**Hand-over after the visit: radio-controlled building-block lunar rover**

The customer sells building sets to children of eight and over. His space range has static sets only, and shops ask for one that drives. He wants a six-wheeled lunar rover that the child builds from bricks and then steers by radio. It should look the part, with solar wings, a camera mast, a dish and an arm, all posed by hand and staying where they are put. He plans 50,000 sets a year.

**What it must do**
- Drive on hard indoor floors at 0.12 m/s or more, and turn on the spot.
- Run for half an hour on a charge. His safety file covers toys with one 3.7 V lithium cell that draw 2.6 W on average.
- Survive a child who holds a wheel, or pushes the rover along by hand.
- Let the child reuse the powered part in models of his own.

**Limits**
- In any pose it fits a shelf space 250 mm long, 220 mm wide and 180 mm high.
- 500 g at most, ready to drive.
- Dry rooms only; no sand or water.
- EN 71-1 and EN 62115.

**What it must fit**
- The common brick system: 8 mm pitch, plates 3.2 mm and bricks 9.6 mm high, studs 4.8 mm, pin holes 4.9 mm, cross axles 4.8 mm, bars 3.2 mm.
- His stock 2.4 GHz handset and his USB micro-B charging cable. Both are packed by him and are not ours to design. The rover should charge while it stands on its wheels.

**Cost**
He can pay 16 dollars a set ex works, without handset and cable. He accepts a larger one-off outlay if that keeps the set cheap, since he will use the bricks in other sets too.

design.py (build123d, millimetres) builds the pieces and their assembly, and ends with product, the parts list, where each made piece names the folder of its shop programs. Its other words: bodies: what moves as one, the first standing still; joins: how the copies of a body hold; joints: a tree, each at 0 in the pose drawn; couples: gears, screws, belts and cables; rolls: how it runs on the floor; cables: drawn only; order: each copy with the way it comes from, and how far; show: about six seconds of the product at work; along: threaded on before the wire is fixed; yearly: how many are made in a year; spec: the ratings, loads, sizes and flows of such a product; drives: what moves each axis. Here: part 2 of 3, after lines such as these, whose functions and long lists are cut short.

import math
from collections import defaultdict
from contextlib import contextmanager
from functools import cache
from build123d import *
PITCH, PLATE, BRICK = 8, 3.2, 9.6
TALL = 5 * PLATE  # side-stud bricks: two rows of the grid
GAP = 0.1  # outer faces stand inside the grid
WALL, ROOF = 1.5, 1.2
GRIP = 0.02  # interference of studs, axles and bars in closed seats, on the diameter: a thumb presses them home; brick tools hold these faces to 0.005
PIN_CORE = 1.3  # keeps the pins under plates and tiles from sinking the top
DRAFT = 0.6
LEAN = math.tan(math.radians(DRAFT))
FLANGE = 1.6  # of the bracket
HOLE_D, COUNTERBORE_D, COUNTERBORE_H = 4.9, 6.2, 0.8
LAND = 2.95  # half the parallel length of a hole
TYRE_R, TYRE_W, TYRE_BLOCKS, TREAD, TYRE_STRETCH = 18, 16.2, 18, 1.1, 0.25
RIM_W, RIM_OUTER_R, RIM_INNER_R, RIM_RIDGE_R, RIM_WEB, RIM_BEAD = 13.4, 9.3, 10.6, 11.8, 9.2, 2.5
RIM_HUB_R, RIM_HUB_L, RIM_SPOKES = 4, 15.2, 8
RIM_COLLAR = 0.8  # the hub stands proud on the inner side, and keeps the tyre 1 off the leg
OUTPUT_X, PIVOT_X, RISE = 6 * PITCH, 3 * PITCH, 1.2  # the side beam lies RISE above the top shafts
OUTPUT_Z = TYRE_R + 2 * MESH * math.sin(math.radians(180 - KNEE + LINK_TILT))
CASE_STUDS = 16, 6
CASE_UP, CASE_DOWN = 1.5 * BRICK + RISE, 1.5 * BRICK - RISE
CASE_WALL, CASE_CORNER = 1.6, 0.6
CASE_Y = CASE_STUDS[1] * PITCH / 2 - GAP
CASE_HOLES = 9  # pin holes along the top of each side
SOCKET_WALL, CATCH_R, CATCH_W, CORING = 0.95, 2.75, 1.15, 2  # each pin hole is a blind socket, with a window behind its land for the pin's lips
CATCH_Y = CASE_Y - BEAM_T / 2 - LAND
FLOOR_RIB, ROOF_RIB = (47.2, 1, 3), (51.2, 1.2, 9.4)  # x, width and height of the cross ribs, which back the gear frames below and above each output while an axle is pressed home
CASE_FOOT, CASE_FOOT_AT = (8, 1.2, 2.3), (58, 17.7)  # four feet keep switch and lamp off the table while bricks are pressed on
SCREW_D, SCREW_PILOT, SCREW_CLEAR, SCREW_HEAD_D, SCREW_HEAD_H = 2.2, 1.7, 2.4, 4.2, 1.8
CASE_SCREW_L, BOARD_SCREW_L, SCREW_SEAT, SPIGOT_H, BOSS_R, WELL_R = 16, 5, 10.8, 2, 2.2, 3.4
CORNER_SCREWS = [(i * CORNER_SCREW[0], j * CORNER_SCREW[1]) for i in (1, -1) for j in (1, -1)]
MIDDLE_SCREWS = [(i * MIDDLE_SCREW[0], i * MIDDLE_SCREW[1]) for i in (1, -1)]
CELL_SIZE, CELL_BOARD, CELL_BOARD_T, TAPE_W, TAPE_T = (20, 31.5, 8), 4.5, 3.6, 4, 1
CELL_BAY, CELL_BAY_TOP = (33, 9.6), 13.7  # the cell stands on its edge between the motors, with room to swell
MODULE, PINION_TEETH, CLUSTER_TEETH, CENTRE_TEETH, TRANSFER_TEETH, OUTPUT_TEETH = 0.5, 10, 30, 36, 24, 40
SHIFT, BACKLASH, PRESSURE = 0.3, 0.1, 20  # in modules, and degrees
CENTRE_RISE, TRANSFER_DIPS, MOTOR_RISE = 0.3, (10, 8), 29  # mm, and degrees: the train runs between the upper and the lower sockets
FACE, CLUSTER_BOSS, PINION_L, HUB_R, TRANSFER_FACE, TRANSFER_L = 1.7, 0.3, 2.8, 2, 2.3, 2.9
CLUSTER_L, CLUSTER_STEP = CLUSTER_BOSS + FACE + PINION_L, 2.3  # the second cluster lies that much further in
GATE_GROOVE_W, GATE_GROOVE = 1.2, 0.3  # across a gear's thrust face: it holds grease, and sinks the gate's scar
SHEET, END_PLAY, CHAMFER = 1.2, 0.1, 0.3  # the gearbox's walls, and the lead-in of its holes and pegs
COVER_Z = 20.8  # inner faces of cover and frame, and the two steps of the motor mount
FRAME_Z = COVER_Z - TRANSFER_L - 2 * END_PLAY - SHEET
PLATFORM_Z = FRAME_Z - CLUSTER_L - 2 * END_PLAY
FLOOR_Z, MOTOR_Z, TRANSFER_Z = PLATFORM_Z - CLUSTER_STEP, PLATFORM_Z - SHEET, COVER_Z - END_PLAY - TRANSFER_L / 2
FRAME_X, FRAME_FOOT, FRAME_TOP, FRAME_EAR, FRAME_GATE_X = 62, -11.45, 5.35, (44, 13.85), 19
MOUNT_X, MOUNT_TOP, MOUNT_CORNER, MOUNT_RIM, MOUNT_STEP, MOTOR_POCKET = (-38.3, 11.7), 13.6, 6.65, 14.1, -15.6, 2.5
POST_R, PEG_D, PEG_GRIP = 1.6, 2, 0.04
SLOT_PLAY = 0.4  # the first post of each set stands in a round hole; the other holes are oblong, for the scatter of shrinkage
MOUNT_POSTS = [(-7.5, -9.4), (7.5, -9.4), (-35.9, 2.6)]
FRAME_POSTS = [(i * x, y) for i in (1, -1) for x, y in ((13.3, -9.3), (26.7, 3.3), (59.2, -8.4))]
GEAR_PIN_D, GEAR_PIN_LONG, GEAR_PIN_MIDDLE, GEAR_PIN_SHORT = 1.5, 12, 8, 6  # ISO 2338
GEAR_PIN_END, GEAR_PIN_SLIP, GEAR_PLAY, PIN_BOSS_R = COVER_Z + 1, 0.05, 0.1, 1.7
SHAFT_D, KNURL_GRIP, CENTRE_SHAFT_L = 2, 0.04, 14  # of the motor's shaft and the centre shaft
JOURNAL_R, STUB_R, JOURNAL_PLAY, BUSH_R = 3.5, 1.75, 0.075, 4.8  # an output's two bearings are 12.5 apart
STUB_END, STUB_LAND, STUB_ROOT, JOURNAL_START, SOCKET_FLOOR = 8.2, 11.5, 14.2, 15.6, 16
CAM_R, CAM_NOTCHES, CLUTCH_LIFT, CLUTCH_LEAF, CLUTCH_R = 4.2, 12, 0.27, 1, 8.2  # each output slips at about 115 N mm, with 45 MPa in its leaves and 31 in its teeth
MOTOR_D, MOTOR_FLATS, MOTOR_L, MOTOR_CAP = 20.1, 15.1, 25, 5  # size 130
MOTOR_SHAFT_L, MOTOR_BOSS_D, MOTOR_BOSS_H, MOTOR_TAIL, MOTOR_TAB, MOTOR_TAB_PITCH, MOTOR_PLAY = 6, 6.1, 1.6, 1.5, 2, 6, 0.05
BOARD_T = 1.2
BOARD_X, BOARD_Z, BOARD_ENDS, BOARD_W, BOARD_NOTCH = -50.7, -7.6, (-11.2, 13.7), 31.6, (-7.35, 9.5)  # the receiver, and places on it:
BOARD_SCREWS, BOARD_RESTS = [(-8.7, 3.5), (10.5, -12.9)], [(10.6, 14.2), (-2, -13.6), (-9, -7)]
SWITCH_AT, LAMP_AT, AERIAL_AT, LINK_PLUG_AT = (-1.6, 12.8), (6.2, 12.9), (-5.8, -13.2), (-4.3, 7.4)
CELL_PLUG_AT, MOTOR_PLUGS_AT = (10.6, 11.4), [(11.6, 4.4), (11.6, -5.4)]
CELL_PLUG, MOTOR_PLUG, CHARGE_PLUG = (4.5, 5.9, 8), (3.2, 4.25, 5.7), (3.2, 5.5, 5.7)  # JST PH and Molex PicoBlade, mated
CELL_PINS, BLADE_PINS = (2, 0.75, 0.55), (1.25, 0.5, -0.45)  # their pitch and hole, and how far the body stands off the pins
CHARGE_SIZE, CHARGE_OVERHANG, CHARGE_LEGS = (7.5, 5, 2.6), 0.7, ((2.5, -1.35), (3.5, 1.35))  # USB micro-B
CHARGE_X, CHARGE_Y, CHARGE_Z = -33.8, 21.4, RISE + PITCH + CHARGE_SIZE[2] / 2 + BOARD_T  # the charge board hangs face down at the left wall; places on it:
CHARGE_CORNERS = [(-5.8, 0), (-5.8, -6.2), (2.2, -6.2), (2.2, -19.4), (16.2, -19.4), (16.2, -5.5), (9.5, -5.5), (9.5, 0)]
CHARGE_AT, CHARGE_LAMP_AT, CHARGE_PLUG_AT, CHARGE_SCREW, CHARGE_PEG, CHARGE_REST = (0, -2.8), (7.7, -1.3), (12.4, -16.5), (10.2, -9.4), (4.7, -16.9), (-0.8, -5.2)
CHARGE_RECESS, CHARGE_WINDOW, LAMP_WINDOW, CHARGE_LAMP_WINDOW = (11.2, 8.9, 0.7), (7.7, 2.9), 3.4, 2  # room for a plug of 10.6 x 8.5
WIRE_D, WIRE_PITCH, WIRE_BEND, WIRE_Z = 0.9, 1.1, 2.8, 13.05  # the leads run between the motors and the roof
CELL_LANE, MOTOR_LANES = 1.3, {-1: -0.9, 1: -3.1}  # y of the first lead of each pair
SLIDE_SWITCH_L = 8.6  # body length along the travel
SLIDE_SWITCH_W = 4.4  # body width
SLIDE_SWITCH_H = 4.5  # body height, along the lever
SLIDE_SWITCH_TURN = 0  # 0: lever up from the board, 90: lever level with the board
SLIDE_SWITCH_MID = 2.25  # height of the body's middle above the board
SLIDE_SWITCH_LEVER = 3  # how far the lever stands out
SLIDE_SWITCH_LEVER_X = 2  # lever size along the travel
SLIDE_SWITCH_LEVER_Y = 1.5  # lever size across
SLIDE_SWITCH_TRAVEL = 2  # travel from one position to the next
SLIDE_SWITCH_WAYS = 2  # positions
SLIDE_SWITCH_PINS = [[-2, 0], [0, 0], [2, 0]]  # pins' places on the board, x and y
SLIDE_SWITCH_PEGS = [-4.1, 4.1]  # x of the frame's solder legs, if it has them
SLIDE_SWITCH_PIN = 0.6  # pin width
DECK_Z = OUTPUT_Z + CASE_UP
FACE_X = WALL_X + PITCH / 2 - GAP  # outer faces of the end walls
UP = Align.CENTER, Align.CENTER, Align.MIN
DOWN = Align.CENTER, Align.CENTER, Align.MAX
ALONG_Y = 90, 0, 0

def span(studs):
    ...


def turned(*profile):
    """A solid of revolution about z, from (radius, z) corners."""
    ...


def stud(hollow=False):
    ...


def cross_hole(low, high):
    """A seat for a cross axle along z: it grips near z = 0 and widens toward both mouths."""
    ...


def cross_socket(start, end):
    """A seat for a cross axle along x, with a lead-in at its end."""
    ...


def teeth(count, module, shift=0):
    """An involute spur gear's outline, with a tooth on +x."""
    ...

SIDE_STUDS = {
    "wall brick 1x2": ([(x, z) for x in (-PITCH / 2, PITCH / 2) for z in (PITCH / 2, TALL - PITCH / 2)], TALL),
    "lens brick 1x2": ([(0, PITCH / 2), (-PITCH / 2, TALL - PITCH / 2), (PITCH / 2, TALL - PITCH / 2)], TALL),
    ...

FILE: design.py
@cache
def make_rim():
    """Spoked on the inner side (z = 0), dished on the outer; a ridge lies between the tyre's beads."""
    low, high, wall = RIM_WEB - ROOF / 2, RIM_WEB + ROOF / 2, 1.3
    hollow = RIM_INNER_R - wall
    with BuildPart() as piece:
        add(turned((RIM_HUB_R - 0.3, -RIM_COLLAR), (RIM_HUB_R - 0.1, low), (hollow - 0.2, low), (hollow, 0), (RIM_INNER_R, 0), (RIM_INNER_R, RIM_BEAD), (RIM_RIDGE_R - 0.3, RIM_BEAD),
                   (RIM_RIDGE_R, RIM_WEB), (RIM_OUTER_R + 0.1, RIM_WEB), (RIM_OUTER_R, RIM_W - 2.5), (RIM_OUTER_R, RIM_W), (RIM_OUTER_R - wall, RIM_W), (RIM_OUTER_R - wall - 0.6, high),
                   (RIM_HUB_R + 0.1, high), (RIM_HUB_R, RIM_HUB_L), (0, RIM_HUB_L), (0, -RIM_COLLAR)))
        with BuildSketch(Plane.YZ.offset(RIM_HUB_R - 0.8), mode=Mode.PRIVATE) as section:
            Polygon((-0.55, 0.2), (0.55, 0.2), (0.7, low), (-0.7, low), align=None)
        spoke = extrude(section.sketch, hollow - RIM_HUB_R + 1.2, mode=Mode.PRIVATE)
        with PolarLocations(0, RIM_SPOKES):
            add(spoke)
        with Locations((0, 0, RIM_WEB)):
            add(cross_hole(-RIM_WEB - RIM_COLLAR, RIM_HUB_L - RIM_WEB), mode=Mode.SUBTRACT)
            with PolarLocations(6.1, RIM_SPOKES // 2, start_angle=180 / RIM_SPOKES):
                Cylinder(0.8, ROOF, mode=Mode.SUBTRACT)
    return piece.part


@cache
def make_tyre():
    """A hollow, crowned tyre with two staggered rows of blocks and two rows of shoulder lugs."""
    middle, side, inner, outer = TYRE_W / 2, TYRE_R - 3.4, RIM_INNER_R - TYRE_STRETCH, RIM_OUTER_R - TYRE_STRETCH
    crown, pitch, flare = TYRE_R - TREAD, 360 / TYRE_BLOCKS, 0.3
    lug, shoulder = math.sqrt(TYRE_R**2 - (middle - 0.6) ** 2), math.sqrt(crown**2 - (middle - 1.2) ** 2)  # both lie on spheres
    with BuildPart() as tread:
        with BuildSketch(Plane.XZ):
            with BuildLine():
                ThreePointArc((lug, 0.6), (TYRE_R, middle), (lug, TYRE_W - 0.6))
                Polyline((lug, TYRE_W - 0.6), (side - 0.3, TYRE_W - 0.1), (crown - 0.8, middle), (side - 0.3, 0.1), (lug, 0.6))
            make_face()
        revolve(axis=Axis.Z)
    blocks = []
    for z, width, length, turn in ((1.7, 4.2, 3.9, 0), (middle - 2.1, 3.4, 4.5, 0.5), (middle + 2.1, 3.4, 4.5, 0), (TYRE_W - 1.7, 4.2, 3.9, 0.5)):
        with BuildPart() as block:
            with Locations(Location((side - 1, 0, z), (0, 0, -90))):
                Wedge(length + 2 * flare, TYRE_R - side + 1.5, width + 2 * flare, 1.3 * flare, 1.3 * flare, length + 0.7 * flare, width + 0.7 * flare, align=(Align.CENTER, Align.MIN, Align.CENTER))
            chamfer([edge for edge in block.edges() if abs(edge.tangent_at().X) > 0.9], 0.5)
            add(tread.part, rotation=(0, 0, 180), mode=Mode.INTERSECT)
        blocks.append((block.part, turn * pitch))
    with BuildPart() as piece:
        with BuildSketch(Plane.XZ):
            with BuildLine():
                ThreePointArc((shoulder, 1.2), (crown, middle), (shoulder, TYRE_W - 1.2))
                Polyline((shoulder, TYRE_W - 1.2), (side, TYRE_W), (outer + 2.3, TYRE_W), (outer, RIM_W), (outer, RIM_W - 2.5), (outer + 0.2, RIM_WEB), (outer + 2.2, RIM_WEB),
                         (12.4, RIM_W + 0.4), (side - 1.4, RIM_W + 0.4), (crown - 1.9, middle + 2), (crown - 1.9, middle - 2), (side - 1.4, RIM_BEAD - GAP), (inner, RIM_BEAD - GAP), (inner, 0), (side, 0), (shoulder, 1.2))
            make_face()
        revolve(axis=Axis.Z)
        add([Rot(0, 0, start + k * pitch) * block for block, start in blocks for k in range(TYRE_BLOCKS)])
    return piece.part


# ---------------------------------------------------------------- drive unit inside


def bore(d, low, high):
    return turned((0, low), (d / 2, low), (d / 2, high), (0, high))


def pilot(d, mouth, floor):
    """A hole along z with a lead-in at its mouth."""
    return turned((0, mouth), (d / 2 + CHAMFER, mouth), (d / 2, mouth + math.copysign(CHAMFER, floor - mouth)), (d / 2, floor), (0, floor))


def oblong(d, mouth, lead_in=False):
    """A hole of width d that is longer along x, up through one of the gearbox's walls."""
    with BuildPart() as hole:
        with BuildSketch(Plane.XY.offset(mouth)):
            SlotCenterToCenter(SLOT_PLAY, d)
        extrude(amount=SHEET)
        if lead_in:
            with BuildSketch(Plane.XY.offset(mouth)):
                SlotCenterToCenter(SLOT_PLAY, d + 2 * CHAMFER)
            extrude(amount=CHAMFER, taper=45)
    return hole.part


def boss(r, floor, top):
    """A drafted post that has this radius at its top."""
    return turned((0, floor), (r + LEAN * abs(top - floor), floor), (r, top), (0, top))


def peg(d, root, tip):
    return turned((0, root), (d / 2, root), (d / 2, tip - math.copysign(CHAMFER, tip - root)), (d / 2 - CHAMFER, tip), (0, tip))


def apart(a, b):
    """The centre distance of gears with a and b teeth; pinions are shifted."""
    return MODULE * ((a + b) / 2 + SHIFT * (PINION_TEETH in (a, b)))


def beyond(centre, distance, angle):
    return centre + Vector(distance, 0).rotate(Axis.Z, angle)


def between(a, from_a, b, from_b):
    """The point at these distances from a and b that lies to the right of the way from a to b."""
    way = b - a
    corner = math.acos((from_a**2 + way.length**2 - from_b**2) / (2 * from_a * way.length))
    return beyond(a, from_a, math.degrees(math.atan2(way.Y, way.X) - corner))


def transfer_centres():
    """Of the three transfer gears toward +x; those toward -x are their mirror image."""
    first = beyond(CENTRE_AT, apart(PINION_TEETH, TRANSFER_TEETH), -TRANSFER_DIPS[0])
    second = beyond(first, apart(TRANSFER_TEETH, TRANSFER_TEETH), -TRANSFER_DIPS[1])
    return first, second, between(second, apart(TRANSFER_TEETH, TRANSFER_TEETH), Vector(OUTPUT_X, 0), apart(TRANSFER_TEETH, OUTPUT_TEETH))


CENTRE_AT = Vector(0, CENTRE_RISE)
TRANSFERS_AT = {way: [Vector(way * centre.X, centre.Y) for centre in transfer_centres()] for way in (1, -1)}
FIRST_AT = TRANSFERS_AT[-1][1]  # the first cluster shares a transfer gear's pin
SECOND_AT = between(CENTRE_AT, apart(PINION_TEETH, CENTRE_TEETH), FIRST_AT, apart(PINION_TEETH, CLUSTER_TEETH))
MOTOR_AT = beyond(FIRST_AT, apart(PINION_TEETH, CLUSTER_TEETH), 180 - MOTOR_RISE)
SHORT_PINS_AT = [centre for row in TRANSFERS_AT.values() for centre in row if centre is not FIRST_AT]
OUTPUTS_AT = [(-OUTPUT_X, 0), (OUTPUT_X, 0)]


def gate_groove(z):
    with BuildPart() as groove:
        with Locations((0, 0, z)):
            Box(PITCH, GATE_GROOVE_W, GATE_GROOVE, align=DOWN)
    return groove.part


@cache
def make_motor_pinion():
    """The knurl of the motor's shaft, or of the centre shaft, bites into it."""
    with BuildPart() as piece:
        extrude(teeth(PINION_TEETH, MODULE, SHIFT), PINION_L)
        add([pilot(SHAFT_D - KNURL_GRIP, 0, PINION_L), gate_groove(PINION_L)], mode=Mode.SUBTRACT)
    return piece.part


@cache
def make_cluster_gear():
    with BuildPart() as piece:
        Cylinder(HUB_R, CLUSTER_BOSS, align=UP)
        extrude(Plane.XY.offset(CLUSTER_BOSS) * teeth(CLUSTER_TEETH, MODULE), FACE)
        extrude(Plane.XY.offset(CLUSTER_BOSS + FACE) * teeth(PINION_TEETH, MODULE, SHIFT), PINION_L)
        add([pilot(GEAR_PIN_D + GEAR_PLAY, CLUSTER_L, 0), gate_groove(CLUSTER_L)], mode=Mode.SUBTRACT)
    return piece.part


@cache
def make_centre_gear():
    """It is pressed on the centre shaft; its hub reaches from the mount's floor to the frame."""
    low, length = (PINION_L - FACE) / 2, CLUSTER_L + CLUSTER_STEP
    with BuildPart() as piece:
        add(boss(HUB_R, 0, length))
        extrude(Plane.XY.offset(low) * teeth(CENTRE_TEETH, MODULE), FACE)
        add([pilot(SHAFT_D - KNURL_GRIP, 0, length), gate_groove(length)], mode=Mode.SUBTRACT)
    return piece.part


@cache
def make_transfer_gear():
    with BuildPart() as piece:
        extrude(teeth(TRANSFER_TEETH, MODULE), TRANSFER_FACE / 2, both=True)
        Cylinder(HUB_R, TRANSFER_L)
        add([pilot(GEAR_PIN_D + GEAR_PLAY, -TRANSFER_L / 2, TRANSFER_L / 2), gate_groove(TRANSFER_L / 2)], mode=Mode.SUBTRACT)
    return piece.part


def cam_notch(width):
    """A 90 degree wedge that points from +y into the cam's rim; it has this width at its tip."""
    tip, reach = CAM_R - CLUTCH_LIFT, CLUTCH_LIFT + CLUTCH_LEAF / 2
    return (-width / 2, tip), (width / 2, tip), (width / 2 + reach, tip + reach), (-width / 2 - reach, tip + reach)


@cache
def make_output_gear():
    """A slip clutch: two leaves across its ring press their noses into the notches of the output shaft, on which two fingers centre it."""
    leaf, finger = CAM_R + GAP, CAM_R + GAP - SHEET
    with BuildSketch() as window:
        Circle(CLUTCH_R)
        with GridLocations(1, 2 * leaf + CLUTCH_LEAF, 1, 2):
            Rectangle(2 * CLUTCH_R, CLUTCH_LEAF, mode=Mode.SUBTRACT)
        Rectangle(2 * CLUTCH_R, 2 * finger, mode=Mode.SUBTRACT)
        fillet(window.vertices(), CHAMFER)
        Circle(CAM_R + JOURNAL_PLAY)
        Rectangle(2 * (finger + 0.2), 2 * leaf)
        with PolarLocations(0, 2):
            Polygon(*cam_notch(0.3), align=None, mode=Mode.SUBTRACT)
    with BuildPart() as piece:
        Cylinder(CLUTCH_R + 1, TRANSFER_L)
        Cylinder(CLUTCH_R + GAP, TRANSFER_L, mode=Mode.SUBTRACT)
        extrude(teeth(OUTPUT_TEETH, MODULE), TRANSFER_FACE / 2, both=True)
        extrude(window.sketch, TRANSFER_L, both=True, mode=Mode.SUBTRACT)
    return piece.part


@cache
def make_output_shaft():
    """A blind cross socket in its outer journal, a notched cam for the output gear, and a long stub as its inner journal."""
    with BuildPart() as piece:
        add(turned((0, STUB_END), (STUB_R - CHAMFER, STUB_END), (STUB_R, STUB_END + CHAMFER), (STUB_R, STUB_ROOT), (JOURNAL_R, JOURNAL_START),
                   (JOURNAL_R, CASE_Y - CHAMFER), (JOURNAL_R - CHAMFER, CASE_Y), (0, CASE_Y)))
        with BuildSketch(Plane.XY.offset(TRANSFER_Z)):
            Circle(CAM_R)
            with PolarLocations(0, CAM_NOTCHES):
                Polygon(*cam_notch(0.25), align=None, mode=Mode.SUBTRACT)
        extrude(amount=TRANSFER_L / 2, both=True)
        add(cross_socket(SOCKET_FLOOR, CASE_Y), rotation=(0, -90, 0), mode=Mode.SUBTRACT)
        add(boss(PIN_CORE / 2, SOCKET_FLOOR, STUB_LAND), mode=Mode.SUBTRACT)
    return piece.part


def mount_outline(inset=0):
    """Its lower corner is cut off, and clears the receiver board."""
    left, right = MOUNT_X
    with BuildSketch() as outline:
        Polygon((left + MOUNT_CORNER, FRAME_FOOT), (right, FRAME_FOOT), (right, MOUNT_TOP), (left, MOUNT_TOP), (left, FRAME_FOOT + MOUNT_CORNER), align=None)
        if inset:
            offset(amount=-inset)
    return outline.sketch


def stepped_tub(inset):
    """The outside of the motor mount below its rim, or with an inset its inside."""
    with BuildPart() as tub:
        extrude(Plane.XY.offset(MOUNT_RIM) * mount_outline(inset), MOUNT_RIM - FLOOR_Z + SHEET - inset, dir=(0, 0, -1), taper=DRAFT)
        with Locations((MOUNT_STEP - SHEET + inset, 0, MOTOR_Z + inset)):
            Box(FRAME_X, FRAME_X, PITCH, align=(Align.MAX, Align.CENTER, Align.MAX), mode=Mode.SUBTRACT)
    return tub.part


@cache
def make_motor_mount():
    """A tub round the clusters and the centre gear, with a pocket for the motor's can on its back."""
    middle = (MOUNT_X[0] + MOUNT_X[1]) / 2
    with BuildPart() as piece:
        add(stepped_tub(0))
        add(stepped_tub(SHEET), mode=Mode.SUBTRACT)
        with BuildSketch(Plane.XY.offset(MOUNT_RIM)):  # below the case's sockets the rim reaches the frame
            add(mount_outline())
            add(mount_outline(SHEET), mode=Mode.SUBTRACT)
            with Locations((middle, FRAME_FOOT + MOUNT_CORNER)):
                Rectangle(FRAME_X, FRAME_TOP - FRAME_FOOT - MOUNT_CORNER, align=(Align.CENTER, Align.MIN), mode=Mode.INTERSECT)
        extrude(amount=FRAME_Z - MOUNT_RIM)
        for spot in MOUNT_POSTS:
            with Locations(spot):
                add([boss(POST_R, FLOOR_Z if spot[0] > MOUNT_STEP else PLATFORM_Z, FRAME_Z), peg(PEG_D + PEG_GRIP, FRAME_Z, FRAME_Z + SHEET - GAP)])
        with Locations(FIRST_AT):
            add(bore(2 * PIN_BOSS_R, GEAR_PIN_END - GEAR_PIN_LONG - 1, MOTOR_Z))
        for grow, mode in ((1, Mode.ADD), (MOTOR_PLAY, Mode.SUBTRACT)):
            with BuildSketch(Plane.XY.offset(MOTOR_Z)), Locations(MOTOR_AT):
                Circle(MOTOR_D / 2 + grow)
                Rectangle(MOTOR_FLATS + 2 * grow, 2 * MOTOR_D, mode=Mode.INTERSECT)
            extrude(amount=-MOTOR_POCKET, mode=mode)
        chamfer(piece.faces().sort_by(Axis.Z)[0].inner_wires()[0].edges(), CHAMFER)
        with Locations(MOTOR_AT):
            add(bore(MOTOR_BOSS_D + 0.4, MOTOR_Z, PLATFORM_Z), mode=Mode.SUBTRACT)  # the pinion passes
        with Locations(SECOND_AT):
            add(bore(2 * PIN_BOSS_R, FLOOR_Z - SHEET - 1.1, FLOOR_Z))
            add(pilot(GEAR_PIN_D - GRIP, FLOOR_Z, FLOOR_Z - SHEET - GAP), mode=Mode.SUBTRACT)
        with Locations(FIRST_AT):
            add(pilot(GEAR_PIN_D - GRIP, PLATFORM_Z, GEAR_PIN_END - GEAR_PIN_LONG), mode=Mode.SUBTRACT)
        with Locations(CENTRE_AT):
            add(pilot(SHAFT_D + GEAR_PLAY, FLOOR_Z, FLOOR_Z - SHEET), mode=Mode.SUBTRACT)
    return piece.part


def frame_outline():
    """What frame and cover share: a strip under the case's upper sockets, notched for its lower one."""
    notch = CATCH_R + SOCKET_WALL + 0.15
    with BuildSketch() as outline:
        with Locations((0, FRAME_FOOT)):
            Rectangle(2 * FRAME_X, FRAME_TOP - FRAME_FOOT, align=(Align.CENTER, Align.MIN))
        with Locations((0, RISE - PITCH)):
            Circle(notch, mode=Mode.SUBTRACT)
            Rectangle(2 * notch, PITCH, align=(Align.CENTER, Align.MAX), mode=Mode.SUBTRACT)
        chamfer(outline.vertices().group_by(Axis.Y)[0], 0.8)
    return outline.sketch


@cache
def make_gear_frame():
    """It carries the gear pins, a closed tube for each output's stub, and a ring for the tail of the other gearbox's motor."""
    face, stub, journal, tail = FRAME_Z + SHEET, STUB_R + JOURNAL_PLAY, JOURNAL_R + 0.15, MOTOR_L - MOTOR_Z + END_PLAY
    pin_floor, second_face = GEAR_PIN_END - GEAR_PIN_SHORT, FRAME_Z - CLUSTER_STEP
    with BuildPart() as piece:
        with BuildSketch(Plane.XY.offset(FRAME_Z)):
            add(frame_outline())
            with GridLocations(FRAME_X + FRAME_EAR[0], 1, 2, 1):
                Rectangle(FRAME_X - FRAME_EAR[0], FRAME_EAR[1], align=(Align.CENTER, Align.MIN))
            with Locations((FRAME_GATE_X, FRAME_FOOT)):  # sinks the gate's scar
                Rectangle(PITCH / 2, 2 * GATE_GROOVE, mode=Mode.SUBTRACT)
        extrude(amount=SHEET)
        with BuildSketch(Plane.XY.offset(FRAME_Z)):
            with Locations((-MOTOR_AT.X, MOTOR_AT.Y)):
                Circle(MOTOR_BOSS_D / 2 + MOTOR_PLAY + 1)
            Rectangle(2 * FRAME_X, 2 * (FRAME_TOP - 1), mode=Mode.INTERSECT)
        extrude(amount=tail - FRAME_Z)
        with Locations((-MOTOR_AT.X, MOTOR_AT.Y)):
            add(pilot(MOTOR_BOSS_D + 2 * MOTOR_PLAY, tail, FRAME_Z), mode=Mode.SUBTRACT)
        with Locations(*OUTPUTS_AT):
            add(turned((0, STUB_END - 1.4), (stub + 1.1, STUB_END - 1.4), (stub + 1.25, STUB_ROOT - 0.7), (journal + 1.05, JOURNAL_START - 0.8), (journal + 1.1, FRAME_Z), (0, FRAME_Z)))
            add(turned((0, STUB_END - 0.4), (stub, STUB_END - 0.4), (stub, STUB_LAND), (stub + 0.15, STUB_ROOT - 0.2), (journal, JOURNAL_START - 0.25), (journal, face), (0, face)), mode=Mode.SUBTRACT)
        with Locations(*SHORT_PINS_AT):
            add(bore(2 * PIN_BOSS_R, pin_floor - 0.9, FRAME_Z))
            add(pilot(GEAR_PIN_D - GRIP, face, pin_floor), mode=Mode.SUBTRACT)
        with Locations(SECOND_AT):
            add(bore(2 * PIN_BOSS_R, second_face, FRAME_Z))
            add(pilot(GEAR_PIN_D + GEAR_PLAY, second_face, FRAME_Z), mode=Mode.SUBTRACT)
        with Locations(FIRST_AT):
            add(pilot(GEAR_PIN_D + GEAR_PLAY, FRAME_Z, face), mode=Mode.SUBTRACT)
        with Locations(CENTRE_AT):
            add(pilot(SHAFT_D + 0.3, FRAME_Z, face), mode=Mode.SUBTRACT)
        datum, *others = map(Vector, MOUNT_POSTS)
        with Locations(datum):
            add(bore(PEG_D, FRAME_Z, face), mode=Mode.SUBTRACT)
        with Locations(*[Plane(spot, x_dir=spot - datum).location for spot in others]):
            add(oblong(PEG_D, FRAME_Z), mode=Mode.SUBTRACT)
        with Locations(*FRAME_POSTS):
            add([boss(POST_R, face, COVER_Z), peg(PEG_D + PEG_GRIP, COVER_Z, COVER_Z + SHEET - GAP)])
    return piece.part


@cache
def make_gear_cover():
    """It takes the pins' outer ends, which the teeth load along y. Its two bushes carry the outputs, and lie between the case's halves."""
    face, r = COVER_Z + SHEET, JOURNAL_R + JOURNAL_PLAY
    with BuildPart() as piece:
        extrude(Plane.XY.offset(COVER_Z) * frame_outline(), SHEET)
        with Locations(*OUTPUTS_AT):
            add(bore(2 * BUSH_R, face, CASE_Y))
            add(turned((0, COVER_Z), (r + CHAMFER / 2, COVER_Z), (r, COVER_Z + CHAMFER), (r, CASE_Y), (0, CASE_Y)), mode=Mode.SUBTRACT)
        with Locations(*SHORT_PINS_AT, FIRST_AT):
            add(oblong(GEAR_PIN_D + GEAR_PIN_SLIP, COVER_Z, lead_in=True), mode=Mode.SUBTRACT)
        with Locations(CENTRE_AT):
            add(pilot(SHAFT_D + GEAR_PLAY, COVER_Z, face), mode=Mode.SUBTRACT)
        with Locations(FRAME_POSTS[0]):
            add(bore(PEG_D, COVER_Z, face), mode=Mode.SUBTRACT)
        with Locations(*FRAME_POSTS[1:]):
            add(oblong(PEG_D, COVER_Z), mode=Mode.SUBTRACT)
    return piece.part


def rib(x, width, y0, y1, floor, top):
    """A drafted rib that has this size at its top."""
    grow = 2 * LEAN * (top - floor)
    with BuildPart() as solid:
        with BuildSketch(Plane.XY.offset(floor)):
            with Locations((x, (y0 + y1) / 2)):
                Rectangle(width + grow, y1 - y0 + grow)
        extrude(amount=top - floor, taper=DRAFT)
    return solid.part


def rod_y(x, z, r, y0, y1):
    with BuildPart() as solid:
        with Locations((x, (y0 + y1) / 2, z)):
            Cylinder(r, y1 - y0, rotation=ALONG_Y)
    return solid.part


def arches(holes, r, y0, y1, floor, z, webbed=False):
    """Drafted blocks from y0 to y1, with round tops about lines at these x and that z."""
    foot = r + LEAN * (z - floor)
    with BuildPart() as blocks:
        with BuildSketch(Plane.XZ):
            with Locations(*[(x, z) for x in holes]):
                Circle(r)
                Polygon((-r, 0), (-foot, floor - z), (foot, floor - z), (r, 0), align=None)
            if webbed and len(holes) > 1:
                with Locations((holes[0], floor)):
                    Rectangle(holes[-1] - holes[0], z - floor + r - 0.5, align=Align.MIN)
        extrude(amount=-CASE_Y)
        add(rib(0, 2 * FRAME_X, y0, y1, floor - 1, z + r + GAP), mode=Mode.INTERSECT)
    return blocks.part


def case_envelope(depth):
    """The outside of a case half, from the split down."""
    with BuildPart() as solid:
        with BuildSketch(Plane.YX):
            RectangleRounded(span(CASE_STUDS[1]), span(CASE_STUDS[0]), CASE_CORNER)
        extrude(amount=depth, taper=DRAFT)
    return solid.part


# The x of the pin holes in each half, by the angle of their wall from the left one. The charging socket takes the place of the last on the left.
HOLE_ROW = [(k - CASE_HOLES // 2) * PITCH for k in range(CASE_HOLES)]
LOWER_HOLES, UPPER_HOLES = {0: [0], 180: [0]}, {0: HOLE_ROW[1:], 180: HOLE_ROW}


def side_sockets(holes, z):
    """Pin holes in the left wall, as far as their catches."""
    r, rim, step = HOLE_D / 2, COUNTERBORE_D / 2, CASE_Y - COUNTERBORE_H
    with BuildPart() as row:
        with Locations(*[(x, 0, z) for x in holes]):
            add(turned((0, CATCH_Y - GAP), (r, CATCH_Y - GAP), (r, CATCH_Y + 2 * LAND), (r + 0.15, step), (rim, step), (rim + 0.05, CASE_Y), (0, CASE_Y)), rotation=(-90, 0, 0))
    return row.part


def catch_windows(holes, depth, socket):
    """They open outward through the floor, so the sockets stay closed to the inside; a slot cores the wall under each."""
    with BuildPart() as windows:
        add(arches(holes, CATCH_R, CATCH_Y - CATCH_W, CATCH_Y - GAP / 2, -depth, -socket))
        add([rib(x, CORING, CATCH_Y - CATCH_W / 2, CASE_Y - CASE_WALL, -depth, -socket - HOLE_D / 2 - ROOF) for x in holes])
    return windows.part


def case_tub(depth, socket, rows, rib_x, rib_w, rib_h):
    """What both case halves share, drawn below the split: walls, blind sockets, seats for the gearboxes' bushes, and two cross ribs between their frames."""
    floor, catch, reach = CASE_WALL - depth, CATCH_Y + 0.65, FRAME_Z - GAP - LEAN * rib_h
    with BuildPart() as cross_rib:
        add(rib(rib_x, rib_w, -reach, reach, floor, floor + rib_h))
        chamfer(cross_rib.edges().group_by(Axis.Z)[-1].filter_by(Axis.X), 2 * CHAMFER)
    with BuildPart() as tub:
        add(case_envelope(depth))
        with BuildSketch(Plane.YX):
            Rectangle(span(CASE_STUDS[1]) - 2 * CASE_WALL, span(CASE_STUDS[0]) - 2 * CASE_WALL)
        extrude(amount=-floor, taper=DRAFT, mode=Mode.SUBTRACT)
        for turn, holes in rows.items():
            sleeves = arches(holes, HOLE_D / 2 + SOCKET_WALL, CATCH_Y, CASE_Y - CASE_WALL + 0.3, floor, -socket)
            ends = arches(holes, CATCH_R + SOCKET_WALL, CATCH_Y - CATCH_W - SOCKET_WALL, catch, floor, -socket, webbed=True)
            with Locations(Rot(0, 0, turn)):
                for solid in (sleeves, ends, cross_rib.part):
                    add(solid)
                for solid in (side_sockets(holes, -socket), catch_windows(holes, depth, socket)):
                    add(solid, mode=Mode.SUBTRACT)
        add([rod_y(x, 0, BUSH_R + GAP / 2, -CASE_Y - 1, CASE_Y + 1) for x, _ in OUTPUTS_AT], mode=Mode.SUBTRACT)
    return tub.part


def on_board(spot):
    return BOARD_X + spot[0], spot[1]


def on_charge_board(spot):
    return CHARGE_X - spot[0], CHARGE_Y + spot[1]

def floor_openings():
    """Screw wells, and windows for the switch and its lamp."""
    with BuildPart() as openings:
        with Locations(*CORNER_SCREWS, *MIDDLE_SCREWS):
            add(boss(SCREW_HEAD_D / 2 + 0.2, -CASE_DOWN, -SCREW_SEAT))
        with BuildSketch(Plane.XY.offset(-CASE_DOWN)):
            with Locations(on_board(SWITCH_AT)):
                RectangleRounded(SLIDE_SWITCH_LEVER_X + SLIDE_SWITCH_TRAVEL + 1.4, SLIDE_SWITCH_LEVER_Y + 1.4, 0.5)
            with Locations(on_board(LAMP_AT)):
                Circle(LAMP_WINDOW / 2)
        extrude(amount=CASE_WALL, taper=3)
    return openings.part


def cell_bay(floor):
    """Four walls round the cell. Slots in their top hold the cell's leads and those of the front motor."""
    length, width = CELL_BAY
    with BuildPart() as bay:
        add(rib(0, length + 2 * SHEET, -width / 2 - SHEET, width / 2 + SHEET, floor, CELL_BAY_TOP))
        with BuildSketch(Plane.XY.offset(CELL_BAY_TOP)):
            Rectangle(length, width)
        extrude(amount=floor - CELL_BAY_TOP, taper=DRAFT, mode=Mode.SUBTRACT)
        chamfer(bay.faces().sort_by(Axis.Z)[-1].inner_wires()[0].edges(), CHAMFER)
        with Locations(*[(x, lane - WIRE_PITCH / 2, WIRE_Z - WIRE_PITCH / 2) for x, lane in ((-length / 2, CELL_LANE), (-length / 2, MOTOR_LANES[1]), (length / 2, MOTOR_LANES[1]))]):
            Box(3 * SHEET, 2 * WIRE_PITCH, PLATE, align=UP, mode=Mode.SUBTRACT)
    return bay.part


def wall_ties(floor, top):
    """Ribs from the corner bosses to the end walls."""
    with BuildPart() as ties:
        add([rib(x + math.copysign(SHEET, x), 2 * SHEET, y - BOSS_R + 0.6, y + BOSS_R - 0.6, floor, top) for x, y in CORNER_SCREWS])
    return ties.part


@cache
def make_lower_case():
    floor, switch = CASE_WALL - CASE_DOWN, BOARD_Z - SLIDE_SWITCH_H - GAP
    with BuildPart() as piece:
        add(case_tub(CASE_DOWN, PITCH - RISE, LOWER_HOLES, *FLOOR_RIB))
        add([cell_bay(floor), wall_ties(floor, 0)])
        with BuildSketch(Plane.XY.offset(-CASE_DOWN)):
            with GridLocations(2 * CASE_FOOT_AT[0], 2 * CASE_FOOT_AT[1], 2, 2):
                SlotOverall(*CASE_FOOT[:2])
        extrude(amount=-CASE_FOOT[2], taper=DRAFT)
        with Locations(*CORNER_SCREWS):
            add([boss(BOSS_R, floor, 0), boss(WELL_R - 0.2, floor, ROOF - SCREW_SEAT)])
        with Locations(*MIDDLE_SCREWS):
            add(boss(WELL_R, floor, 0))
            add(pilot(2 * BOSS_R + 0.2, 0, -SPIGOT_H - GAP), mode=Mode.SUBTRACT)  # registers the upper half
        with Locations(*CORNER_SCREWS, *MIDDLE_SCREWS):
            add(boss(SCREW_CLEAR / 2, 0, -SCREW_SEAT), mode=Mode.SUBTRACT)
        x, y = on_board(BOARD_SCREWS[0])
        add(rib(x - BOSS_R, BOSS_R, y - SHEET, y + SHEET, floor, BOARD_Z))
        with Locations(*map(on_board, BOARD_SCREWS)):
            add(boss(BOSS_R, floor, BOARD_Z))
            add(pilot(SCREW_PILOT, BOARD_Z, BOARD_Z + BOARD_T - BOARD_SCREW_L - 0.6), mode=Mode.SUBTRACT)
        with Locations(*map(on_board, BOARD_RESTS)):
            add(boss(1, floor, BOARD_Z))
        with Locations((*on_board(SWITCH_AT), switch)):
            Box(SLIDE_SWITCH_L + 0.2, SLIDE_SWITCH_W + 0.2, floor - switch, align=UP, mode=Mode.SUBTRACT)
        add(floor_openings(), mode=Mode.SUBTRACT)
    return piece.part


def charge_openings():
    """In the left wall: a recess for the charging plug, and windows for its socket and lamp."""
    inside = CASE_Y - CASE_WALL - 2 * GAP
    with BuildPart() as openings:
        with BuildSketch(Plane.XZ.offset(-CASE_Y)):
            with Locations((CHARGE_X, RISE + PITCH)):
                RectangleRounded(*CHARGE_RECESS[:2], 1)
        extrude(amount=CHARGE_RECESS[2])
        with BuildSketch(Plane.XZ.offset(-CASE_Y)):
            with Locations((CHARGE_X, RISE + PITCH)):
                RectangleRounded(*CHARGE_WINDOW, 0.6)
            with Locations((on_charge_board(CHARGE_LAMP_AT)[0], CHARGE_Z - BOARD_T - CHARGE_LAMP_WINDOW / 4)):
                Circle(CHARGE_LAMP_WINDOW / 2)
        extrude(amount=CASE_Y - inside)
    return openings.part


@cache
def make_upper_case():
    roof, cell_top, r = CASE_UP - CASE_WALL, CASE_WALL - CASE_DOWN + TAPE_T + CELL_SIZE[0], SCREW_PILOT / 2 + 0.04
    with BuildPart() as piece:
        add(case_tub(CASE_UP, PITCH + RISE, UPPER_HOLES, *ROOF_RIB))
        ceiling = piece.faces().filter_by(Plane.XY).sort_by_distance((0, 0, -roof))[0]
        fillet([edge for wire in ceiling.inner_wires() for edge in wire.edges().filter_by(Axis.Y)], CASE_WALL / 4)  # roots of the cross ribs
        add(wall_ties(-roof, 0))
        add(rib(0, CELL_BAY[0] / 2, CELL_LANE + 0.8, CELL_LANE + 0.8 + SHEET, -roof, -cell_top - 0.6))  # keeps the cell down
        mirror(about=Plane.XY, mode=Mode.REPLACE)
        with Locations(*MIDDLE_SCREWS):
            add(peg(2 * BOSS_R, 0, -SPIGOT_H))
        for spots, mouth in ((CORNER_SCREWS, 0), (MIDDLE_SCREWS, -SPIGOT_H)):
            with Locations(*spots):
                add(boss(BOSS_R, roof, 0))
                add(turned((0, mouth), (r + CHAMFER, mouth), (r, mouth + CHAMFER), (r - LEAN * (roof - mouth), roof - 1), (0, roof - 1)), mode=Mode.SUBTRACT)
        with Locations((0, 0, CASE_UP)), GridLocations(PITCH, PITCH, *CASE_STUDS):
            add(stud())
        with Locations(on_charge_board(CHARGE_REST)):
            add(boss(0.9, roof, CHARGE_Z))
        with Locations(on_charge_board(CHARGE_PEG)):
            add([boss(POST_R, roof, CHARGE_Z), peg(PEG_D, CHARGE_Z, CHARGE_Z - BOARD_T - CHAMFER)])
        with Locations(on_charge_board(CHARGE_SCREW)):  # under a stud, which gives the screw its depth
            add(boss(BOSS_R, roof, CHARGE_Z))
            add(pilot(SCREW_PILOT, CHARGE_Z, CHARGE_Z - BOARD_T + BOARD_SCREW_L + 0.6), mode=Mode.SUBTRACT)
        add(charge_openings(), mode=Mode.SUBTRACT)
    return piece.part


def plug_holes(spot, pins, ways=2):
    """(x, y, diameter) of the holes for a header: two pins lie along y, three along x."""
    pitch, d, _ = pins
    steps = [(k - (ways - 1) / 2) * pitch for k in range(ways)]
    return [(spot[0], spot[1] + step, d) if ways == 2 else (spot[0] + step, spot[1], d) for step in steps]


def bare_board(corners, holes, slots=()):
    with BuildPart() as piece:
        with BuildSketch() as outline:
            Polygon(*corners, align=None)
            fillet(outline.vertices(), 1)
            for x, y, d in holes:
                with Locations((x, y)):
                    Circle(d / 2, mode=Mode.SUBTRACT)
            for x, y, d, length in slots:
                with Locations((x, y)):
                    SlotOverall(length, d, rotation=90, mode=Mode.SUBTRACT)
        extrude(amount=BOARD_T)
    return piece.part


@cache
def make_receiver_board():
    (rear, front), (notch_x, notch_y) = BOARD_ENDS, BOARD_NOTCH
    half = [(front, BOARD_W / 2), (notch_x, BOARD_W / 2), (notch_x, notch_y), (rear, notch_y)]
    switch = [*[(SWITCH_AT[0] + x, SWITCH_AT[1], 0.8) for x, _ in SLIDE_SWITCH_PINS], *[(SWITCH_AT[0] + x, SWITCH_AT[1], 1.5) for x in SLIDE_SWITCH_PEGS]]
    plugs = [*plug_holes(CELL_PLUG_AT, CELL_PINS), *plug_holes(LINK_PLUG_AT, BLADE_PINS, 3), *[hole for spot in MOTOR_PLUGS_AT for hole in plug_holes(spot, BLADE_PINS)]]
    return bare_board([*half, *[(x, -y) for x, y in reversed(half)]], [*switch, *plugs, *[(x, y, SCREW_CLEAR) for x, y in BOARD_SCREWS]])


@cache
def make_charge_board():
    rear, front = ([(CHARGE_AT[0] + side * x, CHARGE_AT[1] + y) for side in (-1, 1)] for x, y in CHARGE_LEGS)
    holes = [(*CHARGE_SCREW, SCREW_CLEAR), (*CHARGE_PEG, PEG_D + GAP), *plug_holes(CHARGE_PLUG_AT, BLADE_PINS, 3), *[(*leg, 0.85) for leg in rear]]
    return bare_board(CHARGE_CORNERS, holes, [(*leg, 0.6, 1.3) for leg in front])


# ---------------------------------------------------------------- bought parts


@cache
def make_motor():
    with BuildPart() as piece:
        for less, top, length in ((0, 0, MOTOR_L - MOTOR_CAP), (1, MOTOR_CAP - MOTOR_L, MOTOR_CAP)):  # can and end cap
            with BuildSketch(Plane.XY.offset(top)):
                Circle((MOTOR_D - less) / 2)
                Rectangle(MOTOR_D + 1, MOTOR_FLATS - less, mode=Mode.INTERSECT)
            extrude(amount=-length)
        fillet(piece.faces().sort_by(Axis.Z)[-1].edges(), 0.9)
        Cylinder(MOTOR_BOSS_D / 2, MOTOR_BOSS_H, align=UP)
        Cylinder(SHAFT_D / 2 + 0.02, 2 * MOTOR_BOSS_H + 2, mode=Mode.SUBTRACT)
        with Locations((0, 0, -MOTOR_L)):
            Cylinder(MOTOR_BOSS_D / 2, MOTOR_TAIL, align=DOWN)
        with Locations((0, (1 - MOTOR_FLATS) / 2, MOTOR_CAP / 2 - MOTOR_L)), GridLocations(MOTOR_TAB_PITCH, 1, 2, 1):  # solder tabs, on a flat of the cap
            Box(1.6, 2 * MOTOR_TAB, 0.3)
    return piece.part


@cache
def make_motor_shaft():
    r, start = SHAFT_D / 2, -MOTOR_BOSS_H - 0.9  # drawn without its knurl
    return turned((0, start), (r, start), (r, MOTOR_SHAFT_L - 0.2), (r - 0.2, MOTOR_SHAFT_L), (0, MOTOR_SHAFT_L))


def dowel(length, d=GEAR_PIN_D):
    r, c = d / 2, d / 10
    return turned((0, 0), (r - c, 0), (r, c), (r, length - c), (r - c, length), (0, length))


@cache
def make_centre_shaft():
    return dowel(CENTRE_SHAFT_L, SHAFT_D)  # drawn without its two knurls


@cache
def make_long_gear_pin():
    return dowel(GEAR_PIN_LONG)


@cache
def make_middle_gear_pin():
    return dowel(GEAR_PIN_MIDDLE)


@cache
def make_short_gear_pin():
    return dowel(GEAR_PIN_SHORT)


def tapping_screw(length):
    r, head = SCREW_D / 2, SCREW_HEAD_D / 2
    with BuildPart() as piece:
        add(turned((0, -length), (0.2, -length), (r, 0.8 * SCREW_D - length), (r, 0), (head, 0), (head, 1), (1.4, SCREW_HEAD_H), (0, SCREW_HEAD_H)))
        with Locations((0, 0, SCREW_HEAD_H)), PolarLocations(0, 2, angular_range=180):
            Box(2.2, 0.5, 2, mode=Mode.SUBTRACT)
    return piece.part


@cache
def make_case_screw():
    return tapping_screw(CASE_SCREW_L)


@cache
def make_board_screw():
    return tapping_screw(BOARD_SCREW_L)


@cache
def make_cell():
    """A pouch, with its protection board taped to the +y end."""
    width, length, thickness = CELL_SIZE
    with BuildPart() as piece:
        with Locations((0, -CELL_BOARD / 2, 0)):
            Box(width, length - CELL_BOARD, thickness, align=UP)
        fillet(piece.edges().filter_by(Axis.Y), 2)
        with Locations((0, (length - CELL_BOARD) / 2, thickness / 2)):
            Box(width - 1.5, CELL_BOARD, CELL_BOARD_T)
    return piece.part


@cache
def make_cell_tape():
    with BuildPart() as piece:
        Box(CELL_SIZE[1] - 2 * CELL_BOARD, TAPE_W, TAPE_T, align=UP)
    return piece.part


def make_slide_switch_body():
    run = SLIDE_SWITCH_TRAVEL * (SLIDE_SWITCH_WAYS - 1)
    with BuildPart() as body:
        with Locations(Location((0, 0, SLIDE_SWITCH_MID), (SLIDE_SWITCH_TURN, 0, 0))):
            Box(SLIDE_SWITCH_L - 0.4, SLIDE_SWITCH_W - 0.4, SLIDE_SWITCH_H)  # base
            with Locations((0, 0, 0.4)):
                Box(SLIDE_SWITCH_L, SLIDE_SWITCH_W, SLIDE_SWITCH_H - 0.8)  # steel frame folded round it
            with Locations((0, 0, SLIDE_SWITCH_H / 2)):
                Box(SLIDE_SWITCH_LEVER_X + run + 0.2, SLIDE_SWITCH_LEVER_Y + 0.2, 2, mode=Mode.SUBTRACT)
        with Locations(*[(x, y, -1.2) for x, y in SLIDE_SWITCH_PINS]):
            Box(SLIDE_SWITCH_PIN, 0.4, 4)
        for x in SLIDE_SWITCH_PEGS:
            with Locations((x, 0, -1)):
                Box(0.3, 1.1, 4)
    return body.part


def make_slide_switch_lever():
    with BuildPart() as lever:
        with Locations(Location((-SLIDE_SWITCH_TRAVEL * (SLIDE_SWITCH_WAYS - 1) / 2, 0, SLIDE_SWITCH_MID), (SLIDE_SWITCH_TURN, 0, 0))):
            with Locations((0, 0, SLIDE_SWITCH_H / 2 - 0.95)):
                Box(SLIDE_SWITCH_LEVER_X, SLIDE_SWITCH_LEVER_Y, SLIDE_SWITCH_LEVER + 0.95, align=(Align.CENTER, Align.CENTER, Align.MIN))
    return lever.part


@cache
def make_charge_socket():
    """A USB micro-B receptacle that lies on the board, with its mouth toward +y."""
    mouth = CHARGE_OVERHANG - CHARGE_AT[1]
    with BuildPart() as piece:
        with Locations((0, mouth, CHARGE_SIZE[2] / 2)):
            Box(*CHARGE_SIZE, align=(Align.CENTER, Align.MAX, Align.CENTER))
            Box(6.9, 7, 1.85, mode=Mode.SUBTRACT)
            with Locations((0, -3.5, -0.35)):
                Box(5, 2.7, 0.6, align=(Align.CENTER, Align.MIN, Align.CENTER))
        with Locations(*[(side * x, y) for x, y in CHARGE_LEGS for side in (-1, 1)]):  # the shell's legs; its five pins aren't drawn
            Box(0.3, 0.6, 1, align=DOWN)
    return piece.part


def plug(width, length, height, pitch, hole, offset, ways=2):
    """A keyed plug in its upright header."""
    with BuildPart() as piece:
        with Locations((offset, 0, 0)):
            Box(width, length, 0.75 * height, align=UP)
            Box(width - 1, length - 1, height, align=UP)
            with Locations((width / 2 - 0.5, 0, 0)):
                Box(0.8, 1, height, align=UP)
        with GridLocations(1, pitch, 1, ways):
            Box(0.6 * hole, 0.6 * hole, 0.42 * height, align=DOWN)
    return piece.part


@cache
def make_cell_plug():
    return plug(*CELL_PLUG, *CELL_PINS)


@cache
def make_motor_plug():
    return plug(*MOTOR_PLUG, *BLADE_PINS)


@cache
def make_charge_plug():
    return plug(*CHARGE_PLUG, *BLADE_PINS, ways=3)


# ---------------------------------------------------------------- the model, in the order of building

X, Y, Z = Vector(1, 0, 0), Vector(0, 1, 0), Vector(0, 0, 1)
SIDES = {1: "left", -1: "right"}
TOP_STUDS = {"plate": PLATE, "brick": BRICK, "clip plate": PLATE, "handle plate": PLATE, "ring plate": PLATE, "bracket": PLATE, "round plate": PLATE,
             "wall brick": TALL, "lens brick": TALL, "panel brick": BRICK, "cone": BRICK, "post": PLATE + BRICK}
MIDDLE_STUD = {"jumper": PLATE, "round brick": BRICK}

places, kinds, bodies = defaultdict(list), {}, defaultdict(list)
joins, joints, couples, order = [], [], [], []
studs, seats = [], []


def grid(a, b, z):
    return [((i - (a - 1) / 2) * PITCH, (j - (b - 1) / 2) * PITCH, z) for i in range(a) for j in range(b)]


def put(colour, kind, place, way=None, on=(), how="press", body="hull", beside=False):
    """Adds a copy, which comes from the direction way; beside: in one step with the copy before it."""
    piece = f"{colour} {kind}".strip().capitalize()
    kinds[piece] = colour, kind
    places[piece].append(place)
    name = f"{piece}-{len(places[piece])}"
    bodies[body].append(name)
    joins.extend([name, other, how] for other in on)
    if beside:
        order[-1]["put"].append(name)
    else:
        order.append({"put": [name], **({"from": [round(v, 4) for v in way], "travel": 60} if way else {})})
    return name


@contextmanager
def aside(name, way):
    """What is put inside this is built aside as a group, which then comes from the direction way."""
    start = len(order)
    yield
    steps, order[start:] = order[start:], []
    first = next(k for k, step in enumerate(steps) if "put" in step)
    steps[first] = {"put": steps[first]["put"]}
    order.extend([{"group": name, "steps": steps}, {"put": [f"@{name}"], "from": [round(v, 4) for v in way], "travel": 60}])


def brick(colour, kind, place, under=False, **more):
    """Presses a studded piece onto the studs under it, or hangs it by its own studs."""
    family, _, size = kind.rpartition(" ") if kind[-1].isdigit() else (kind, "", "1x1")
    b, a = map(int, size.split("x"))
    name = put(colour, kind, place, Plane(place).z_dir * (-1 if under else 1), **more)
    own = grid(a, b, TOP_STUDS[family]) if family in TOP_STUDS else grid(1, 1, MIDDLE_STUD[family]) if family in MIDDLE_STUD else []
    own += [(x, -span(1) / 2, z) for x, z in SIDE_STUDS.get(kind, ([], 0))[0]]
    own += [(x, -PITCH / 2 - FLANGE, PLATE - PITCH / 2) for x, _, _ in grid(2, 1, 0) if family == "bracket"]
    studs.extend((name, (place * Pos(spot)).position) for spot in own)
    seats.extend((name, (place * Pos(spot)).position) for spot in (grid(1, 1, 0) if family == "round tile" else grid(a, b, 0)))
    return name


def level(plates):
    return DECK_Z + plates * PLATE


def flat(x, y, plates, turn=0):
    """Upright on the hull's grid; the long side lies along x unless it is turned."""
    return Location((x, y, level(plates)), (0, 0, turn))


def facing(end, y, row, out=0, along=Y):
    """On the side studs of the front (1) or rear (-1) wall; rows count down from the deck."""
    return Plane((end * (FACE_X + out), y, DECK_Z - (row + 0.5) * PITCH), along, X * end).location


def toward(angle):
    return Vector(math.cos(math.radians(angle)), 0, math.sin(math.radians(angle)))


def across(point, y, angle, side=-1):
    """The piece's z lies across the rover, toward that side; its x points at angle above the front."""
    return Plane((point.X, y, point.Z), toward(angle), Y * side).location


def inward(point, y, angle=90):
    """For axles and pins: the piece's x runs from y toward the rover's middle."""
    return Plane((point.X, y, point.Z), Y * -math.copysign(1, y), toward(angle)).location


def hinge(name, point, axis, on="hull", **more):
    joints.append({"name": name, "type": "hinge", "on": on, "moves": name, "at": [round(v, 3) for v in point], "axis": [round(v, 5) for v in axis], **more})


class Gear:
    """A toothed rim, with the angle at which one of its teeth stands."""

    def __init__(self, joint, centre, count, phase=0):
        self.joint, self.centre, self.count, self.phase = joint, centre, count, phase

    def meshing(self, joint, centre, count):
        line = math.degrees(math.atan2(centre.Z - self.centre.Z, centre.X - self.centre.X))
        return Gear(joint, centre, count, line + 180 + 180 / count - (self.phase - line) * self.count / count)


def couple(follower, follower_copy, driver, driver_copy):
    couples.append({"follows": follower.joint, "drive": driver.joint, "ratio": -driver.count / follower.count, "between": [follower_copy, driver_copy]})


def build_gearbox(side):
    """The motor's pinion, two clusters and the centre gear lie between mount and frame; transfer gears and outputs between frame and cover. Gives the outputs by end, and the motor."""
    name, out = SIDES[side], Y * side
    base = across(Z * OUTPUT_Z, 0, 90 + 90 * side, side)
    centre = lambda spot: (base * Pos(spot)).position
    pinion_of = lambda gear: Gear(gear.joint, gear.centre, PINION_TEETH, gear.phase)

    def turning(kind, gear, z, facing=1, way=out, on=()):
        return put("", kind, across(gear.centre, side * z, gear.phase, side * facing), way, on, body=gear.joint)

    rotor = Gear(f"{name} rotor", centre(MOTOR_AT), PINION_TEETH)
    first = rotor.meshing(f"{name} first cluster", centre(FIRST_AT), CLUSTER_TEETH)
    second = pinion_of(first).meshing(f"{name} second cluster", centre(SECOND_AT), CLUSTER_TEETH)
    middle = pinion_of(second).meshing(f"{name} centre shaft", centre(CENTRE_AT), CENTRE_TEETH)
    mount = put("", "motor mount", base)
    put("", "long gear pin", base * Pos(FIRST_AT + Z * (GEAR_PIN_END - GEAR_PIN_LONG)), out, [mount])
    put("", "middle gear pin", base * Pos(SECOND_AT + Z * (FLOOR_Z - SHEET - GAP)), out, [mount])
    with aside(f"{name} motor", -out):
        place = across(rotor.centre, side * MOTOR_Z, 90, side)
        motor = put("", "motor", place)
        rotor_shaft = put("", "motor shaft", place, body=rotor.joint, beside=True)
        rotor_pinion = turning("motor pinion", rotor, MOTOR_Z + MOTOR_SHAFT_L - PINION_L, on=[rotor_shaft])
    with aside(middle.joint, out):
        wheel = turning("centre gear", middle, FLOOR_Z + END_PLAY)
        shaft = turning("centre shaft", middle, FLOOR_Z - SHEET, way=-out, on=[wheel])
    two = turning("cluster gear", second, FRAME_Z - END_PLAY - CLUSTER_STEP, -1)
    one = turning("cluster gear", first, FRAME_Z - END_PLAY, -1)
    couple(rotor, rotor_pinion, first, one)
    couple(pinion_of(first), one, second, two)
    couple(pinion_of(second), two, middle, wheel)
    for gear, z in ((rotor, PLATFORM_Z), (first, FRAME_Z - CLUSTER_L / 2), (second, FLOOR_Z + CLUSTER_L / 2), (middle, FRAME_Z)):
        hinge(gear.joint, gear.centre + out * z, Y)
    with aside(f"{name} gear frame", out):
        frame = put("", "gear frame", base, on=[mount])
        for k, spot in enumerate(SHORT_PINS_AT):
            put("", "short gear pin", base * Pos(spot + Z * (GEAR_PIN_END - GEAR_PIN_SHORT)), out, [frame], beside=k > 0)
    centre_pinion = turning("motor pinion", middle, TRANSFER_Z - PINION_L / 2, on=[shaft])
    outputs = {}
    for end, where in ((1, "front"), (-1, "rear")):
        before, before_copy = pinion_of(middle), centre_pinion
        chain = [(f"transfer {k}", spot, "transfer gear", TRANSFER_TEETH) for k, spot in enumerate(TRANSFERS_AT[-side * end], 1)]
        for title, spot, kind, count in [*chain, ("top shaft", (-side * end * OUTPUT_X, 0), "output gear", OUTPUT_TEETH)]:
            gear = before.meshing(f"{name} {where} {title}", centre(spot), count)
            if kind == "output gear":
                outputs[end] = gear, turning("output shaft", gear, 0)
            copy = turning(kind, gear, TRANSFER_Z)
            hinge(gear.joint, gear.centre + out * TRANSFER_Z, Y)
            couple(*((before, before_copy, gear, copy) if end > 0 else (gear, copy, before, before_copy)))
            before, before_copy = gear, copy
    put("", "gear cover", base, out, [frame])
    return outputs, [motor, rotor_shaft]


def build_drive_unit():
    case, floor, along_x = Pos(0, 0, OUTPUT_Z), CASE_WALL - CASE_DOWN, Rot(0, 0, -90)
    lower = put("", "lower case", case)
    under, over = (lambda spot: case * Pos(*on_board(spot), BOARD_Z) * Rot(180, 0, 0)), (lambda spot: case * Pos(*on_board(spot), BOARD_Z + BOARD_T))
    with aside("receiver", Z):
        board = put("", "receiver board", case * Pos(BOARD_X, 0, BOARD_Z))
        put("", "slide switch body", under(SWITCH_AT), -Z, [board], "solder")
        put("", "slide switch lever", under(SWITCH_AT), body="power switch", beside=True)
        put("", "charge plug", over(LINK_PLUG_AT) * along_x, Z, [board], "solder")
        put("", "cell plug", over(CELL_PLUG_AT), Z, [board], "solder")
        for spot in MOTOR_PLUGS_AT:
            put("", "motor plug", over(spot), Z, [board], "solder")
    joints.append({"name": "power switch", "type": "slide", "on": "hull", "moves": "power switch", "at": list(under(SWITCH_AT).position - Z * SLIDE_SWITCH_H), "axis": list(X), "range": [0, SLIDE_SWITCH_TRAVEL]})
    for k, spot in enumerate(BOARD_SCREWS):
        put("", "board screw", over(spot), Z, beside=k > 0)
    trains = {}
    with aside("gearboxes", Z):  # pushed together, each takes the tail of the other's motor
        for side in SIDES:
            with aside(f"{SIDES[side]} gearbox", Y * side):
                trains[side] = build_gearbox(side)
    with aside("cell", Z):
        cell = put("", "cell", case * Plane((0, CELL_SIZE[2] / 2, floor + TAPE_T + CELL_SIZE[0] / 2), Z, -Y).location)
        put("", "cell tape", case * Pos(CELL_BOARD / 2, 0, floor), -Z, [cell, lower], "glue")
    with aside("lid", Z):
        upper = put("", "upper case", case, Z)
        hung = case * Pos(CHARGE_X, CHARGE_Y, CHARGE_Z) * Rot(0, 180, 0)
        with aside("charger", -Z):
            board = put("", "charge board", hung)
            put("", "charge socket", hung * Pos(*CHARGE_AT, BOARD_T), -Z, [board], "solder")
            put("", "charge plug", hung * Pos(*CHARGE_PLUG_AT, BOARD_T) * along_x, -Z, [board], "solder")
        put("", "board screw", hung * Pos(*CHARGE_SCREW, BOARD_T), -Z)
    studs.extend((upper, Vector(spot)) for spot in grid(*CASE_STUDS, DECK_Z))
    for k, spot in enumerate(CORNER_SCREWS + MIDDLE_SCREWS):
        put("", "case screw", case * Pos(*spot, -SCREW_SEAT) * Rot(180, 0, 0), -Z, beside=k > 0)
    return trains, upper, lower


def course(colour, rows, frame=Location(), **more):
    """One layer: rows of (kind, x, y, plates, turn)."""
    for kind, x, y, plates, turn in rows:
        brick(colour, kind, frame * flat(x, y, plates, turn), **more)


def run(family, width, lengths, start, y, plates):
    """Pieces end to end along x, from that start."""
    ends = [start + PITCH * sum(lengths[:k]) for k in range(len(lengths) + 1)]
    return [(f"{family} {min(width, n)}x{max(width, n)}", (a + b) / 2, y, plates, 90 * (n < width)) for n, a, b in zip(lengths, ends, ends[1:])]


def cross_run(family, lengths, x, start, plates):
    """Pieces one stud wide, end to end along y."""
    return [(kind, x, y, plates, 90) for kind, y, _, _, _ in run(family, 1, lengths, start, 0, plates)]
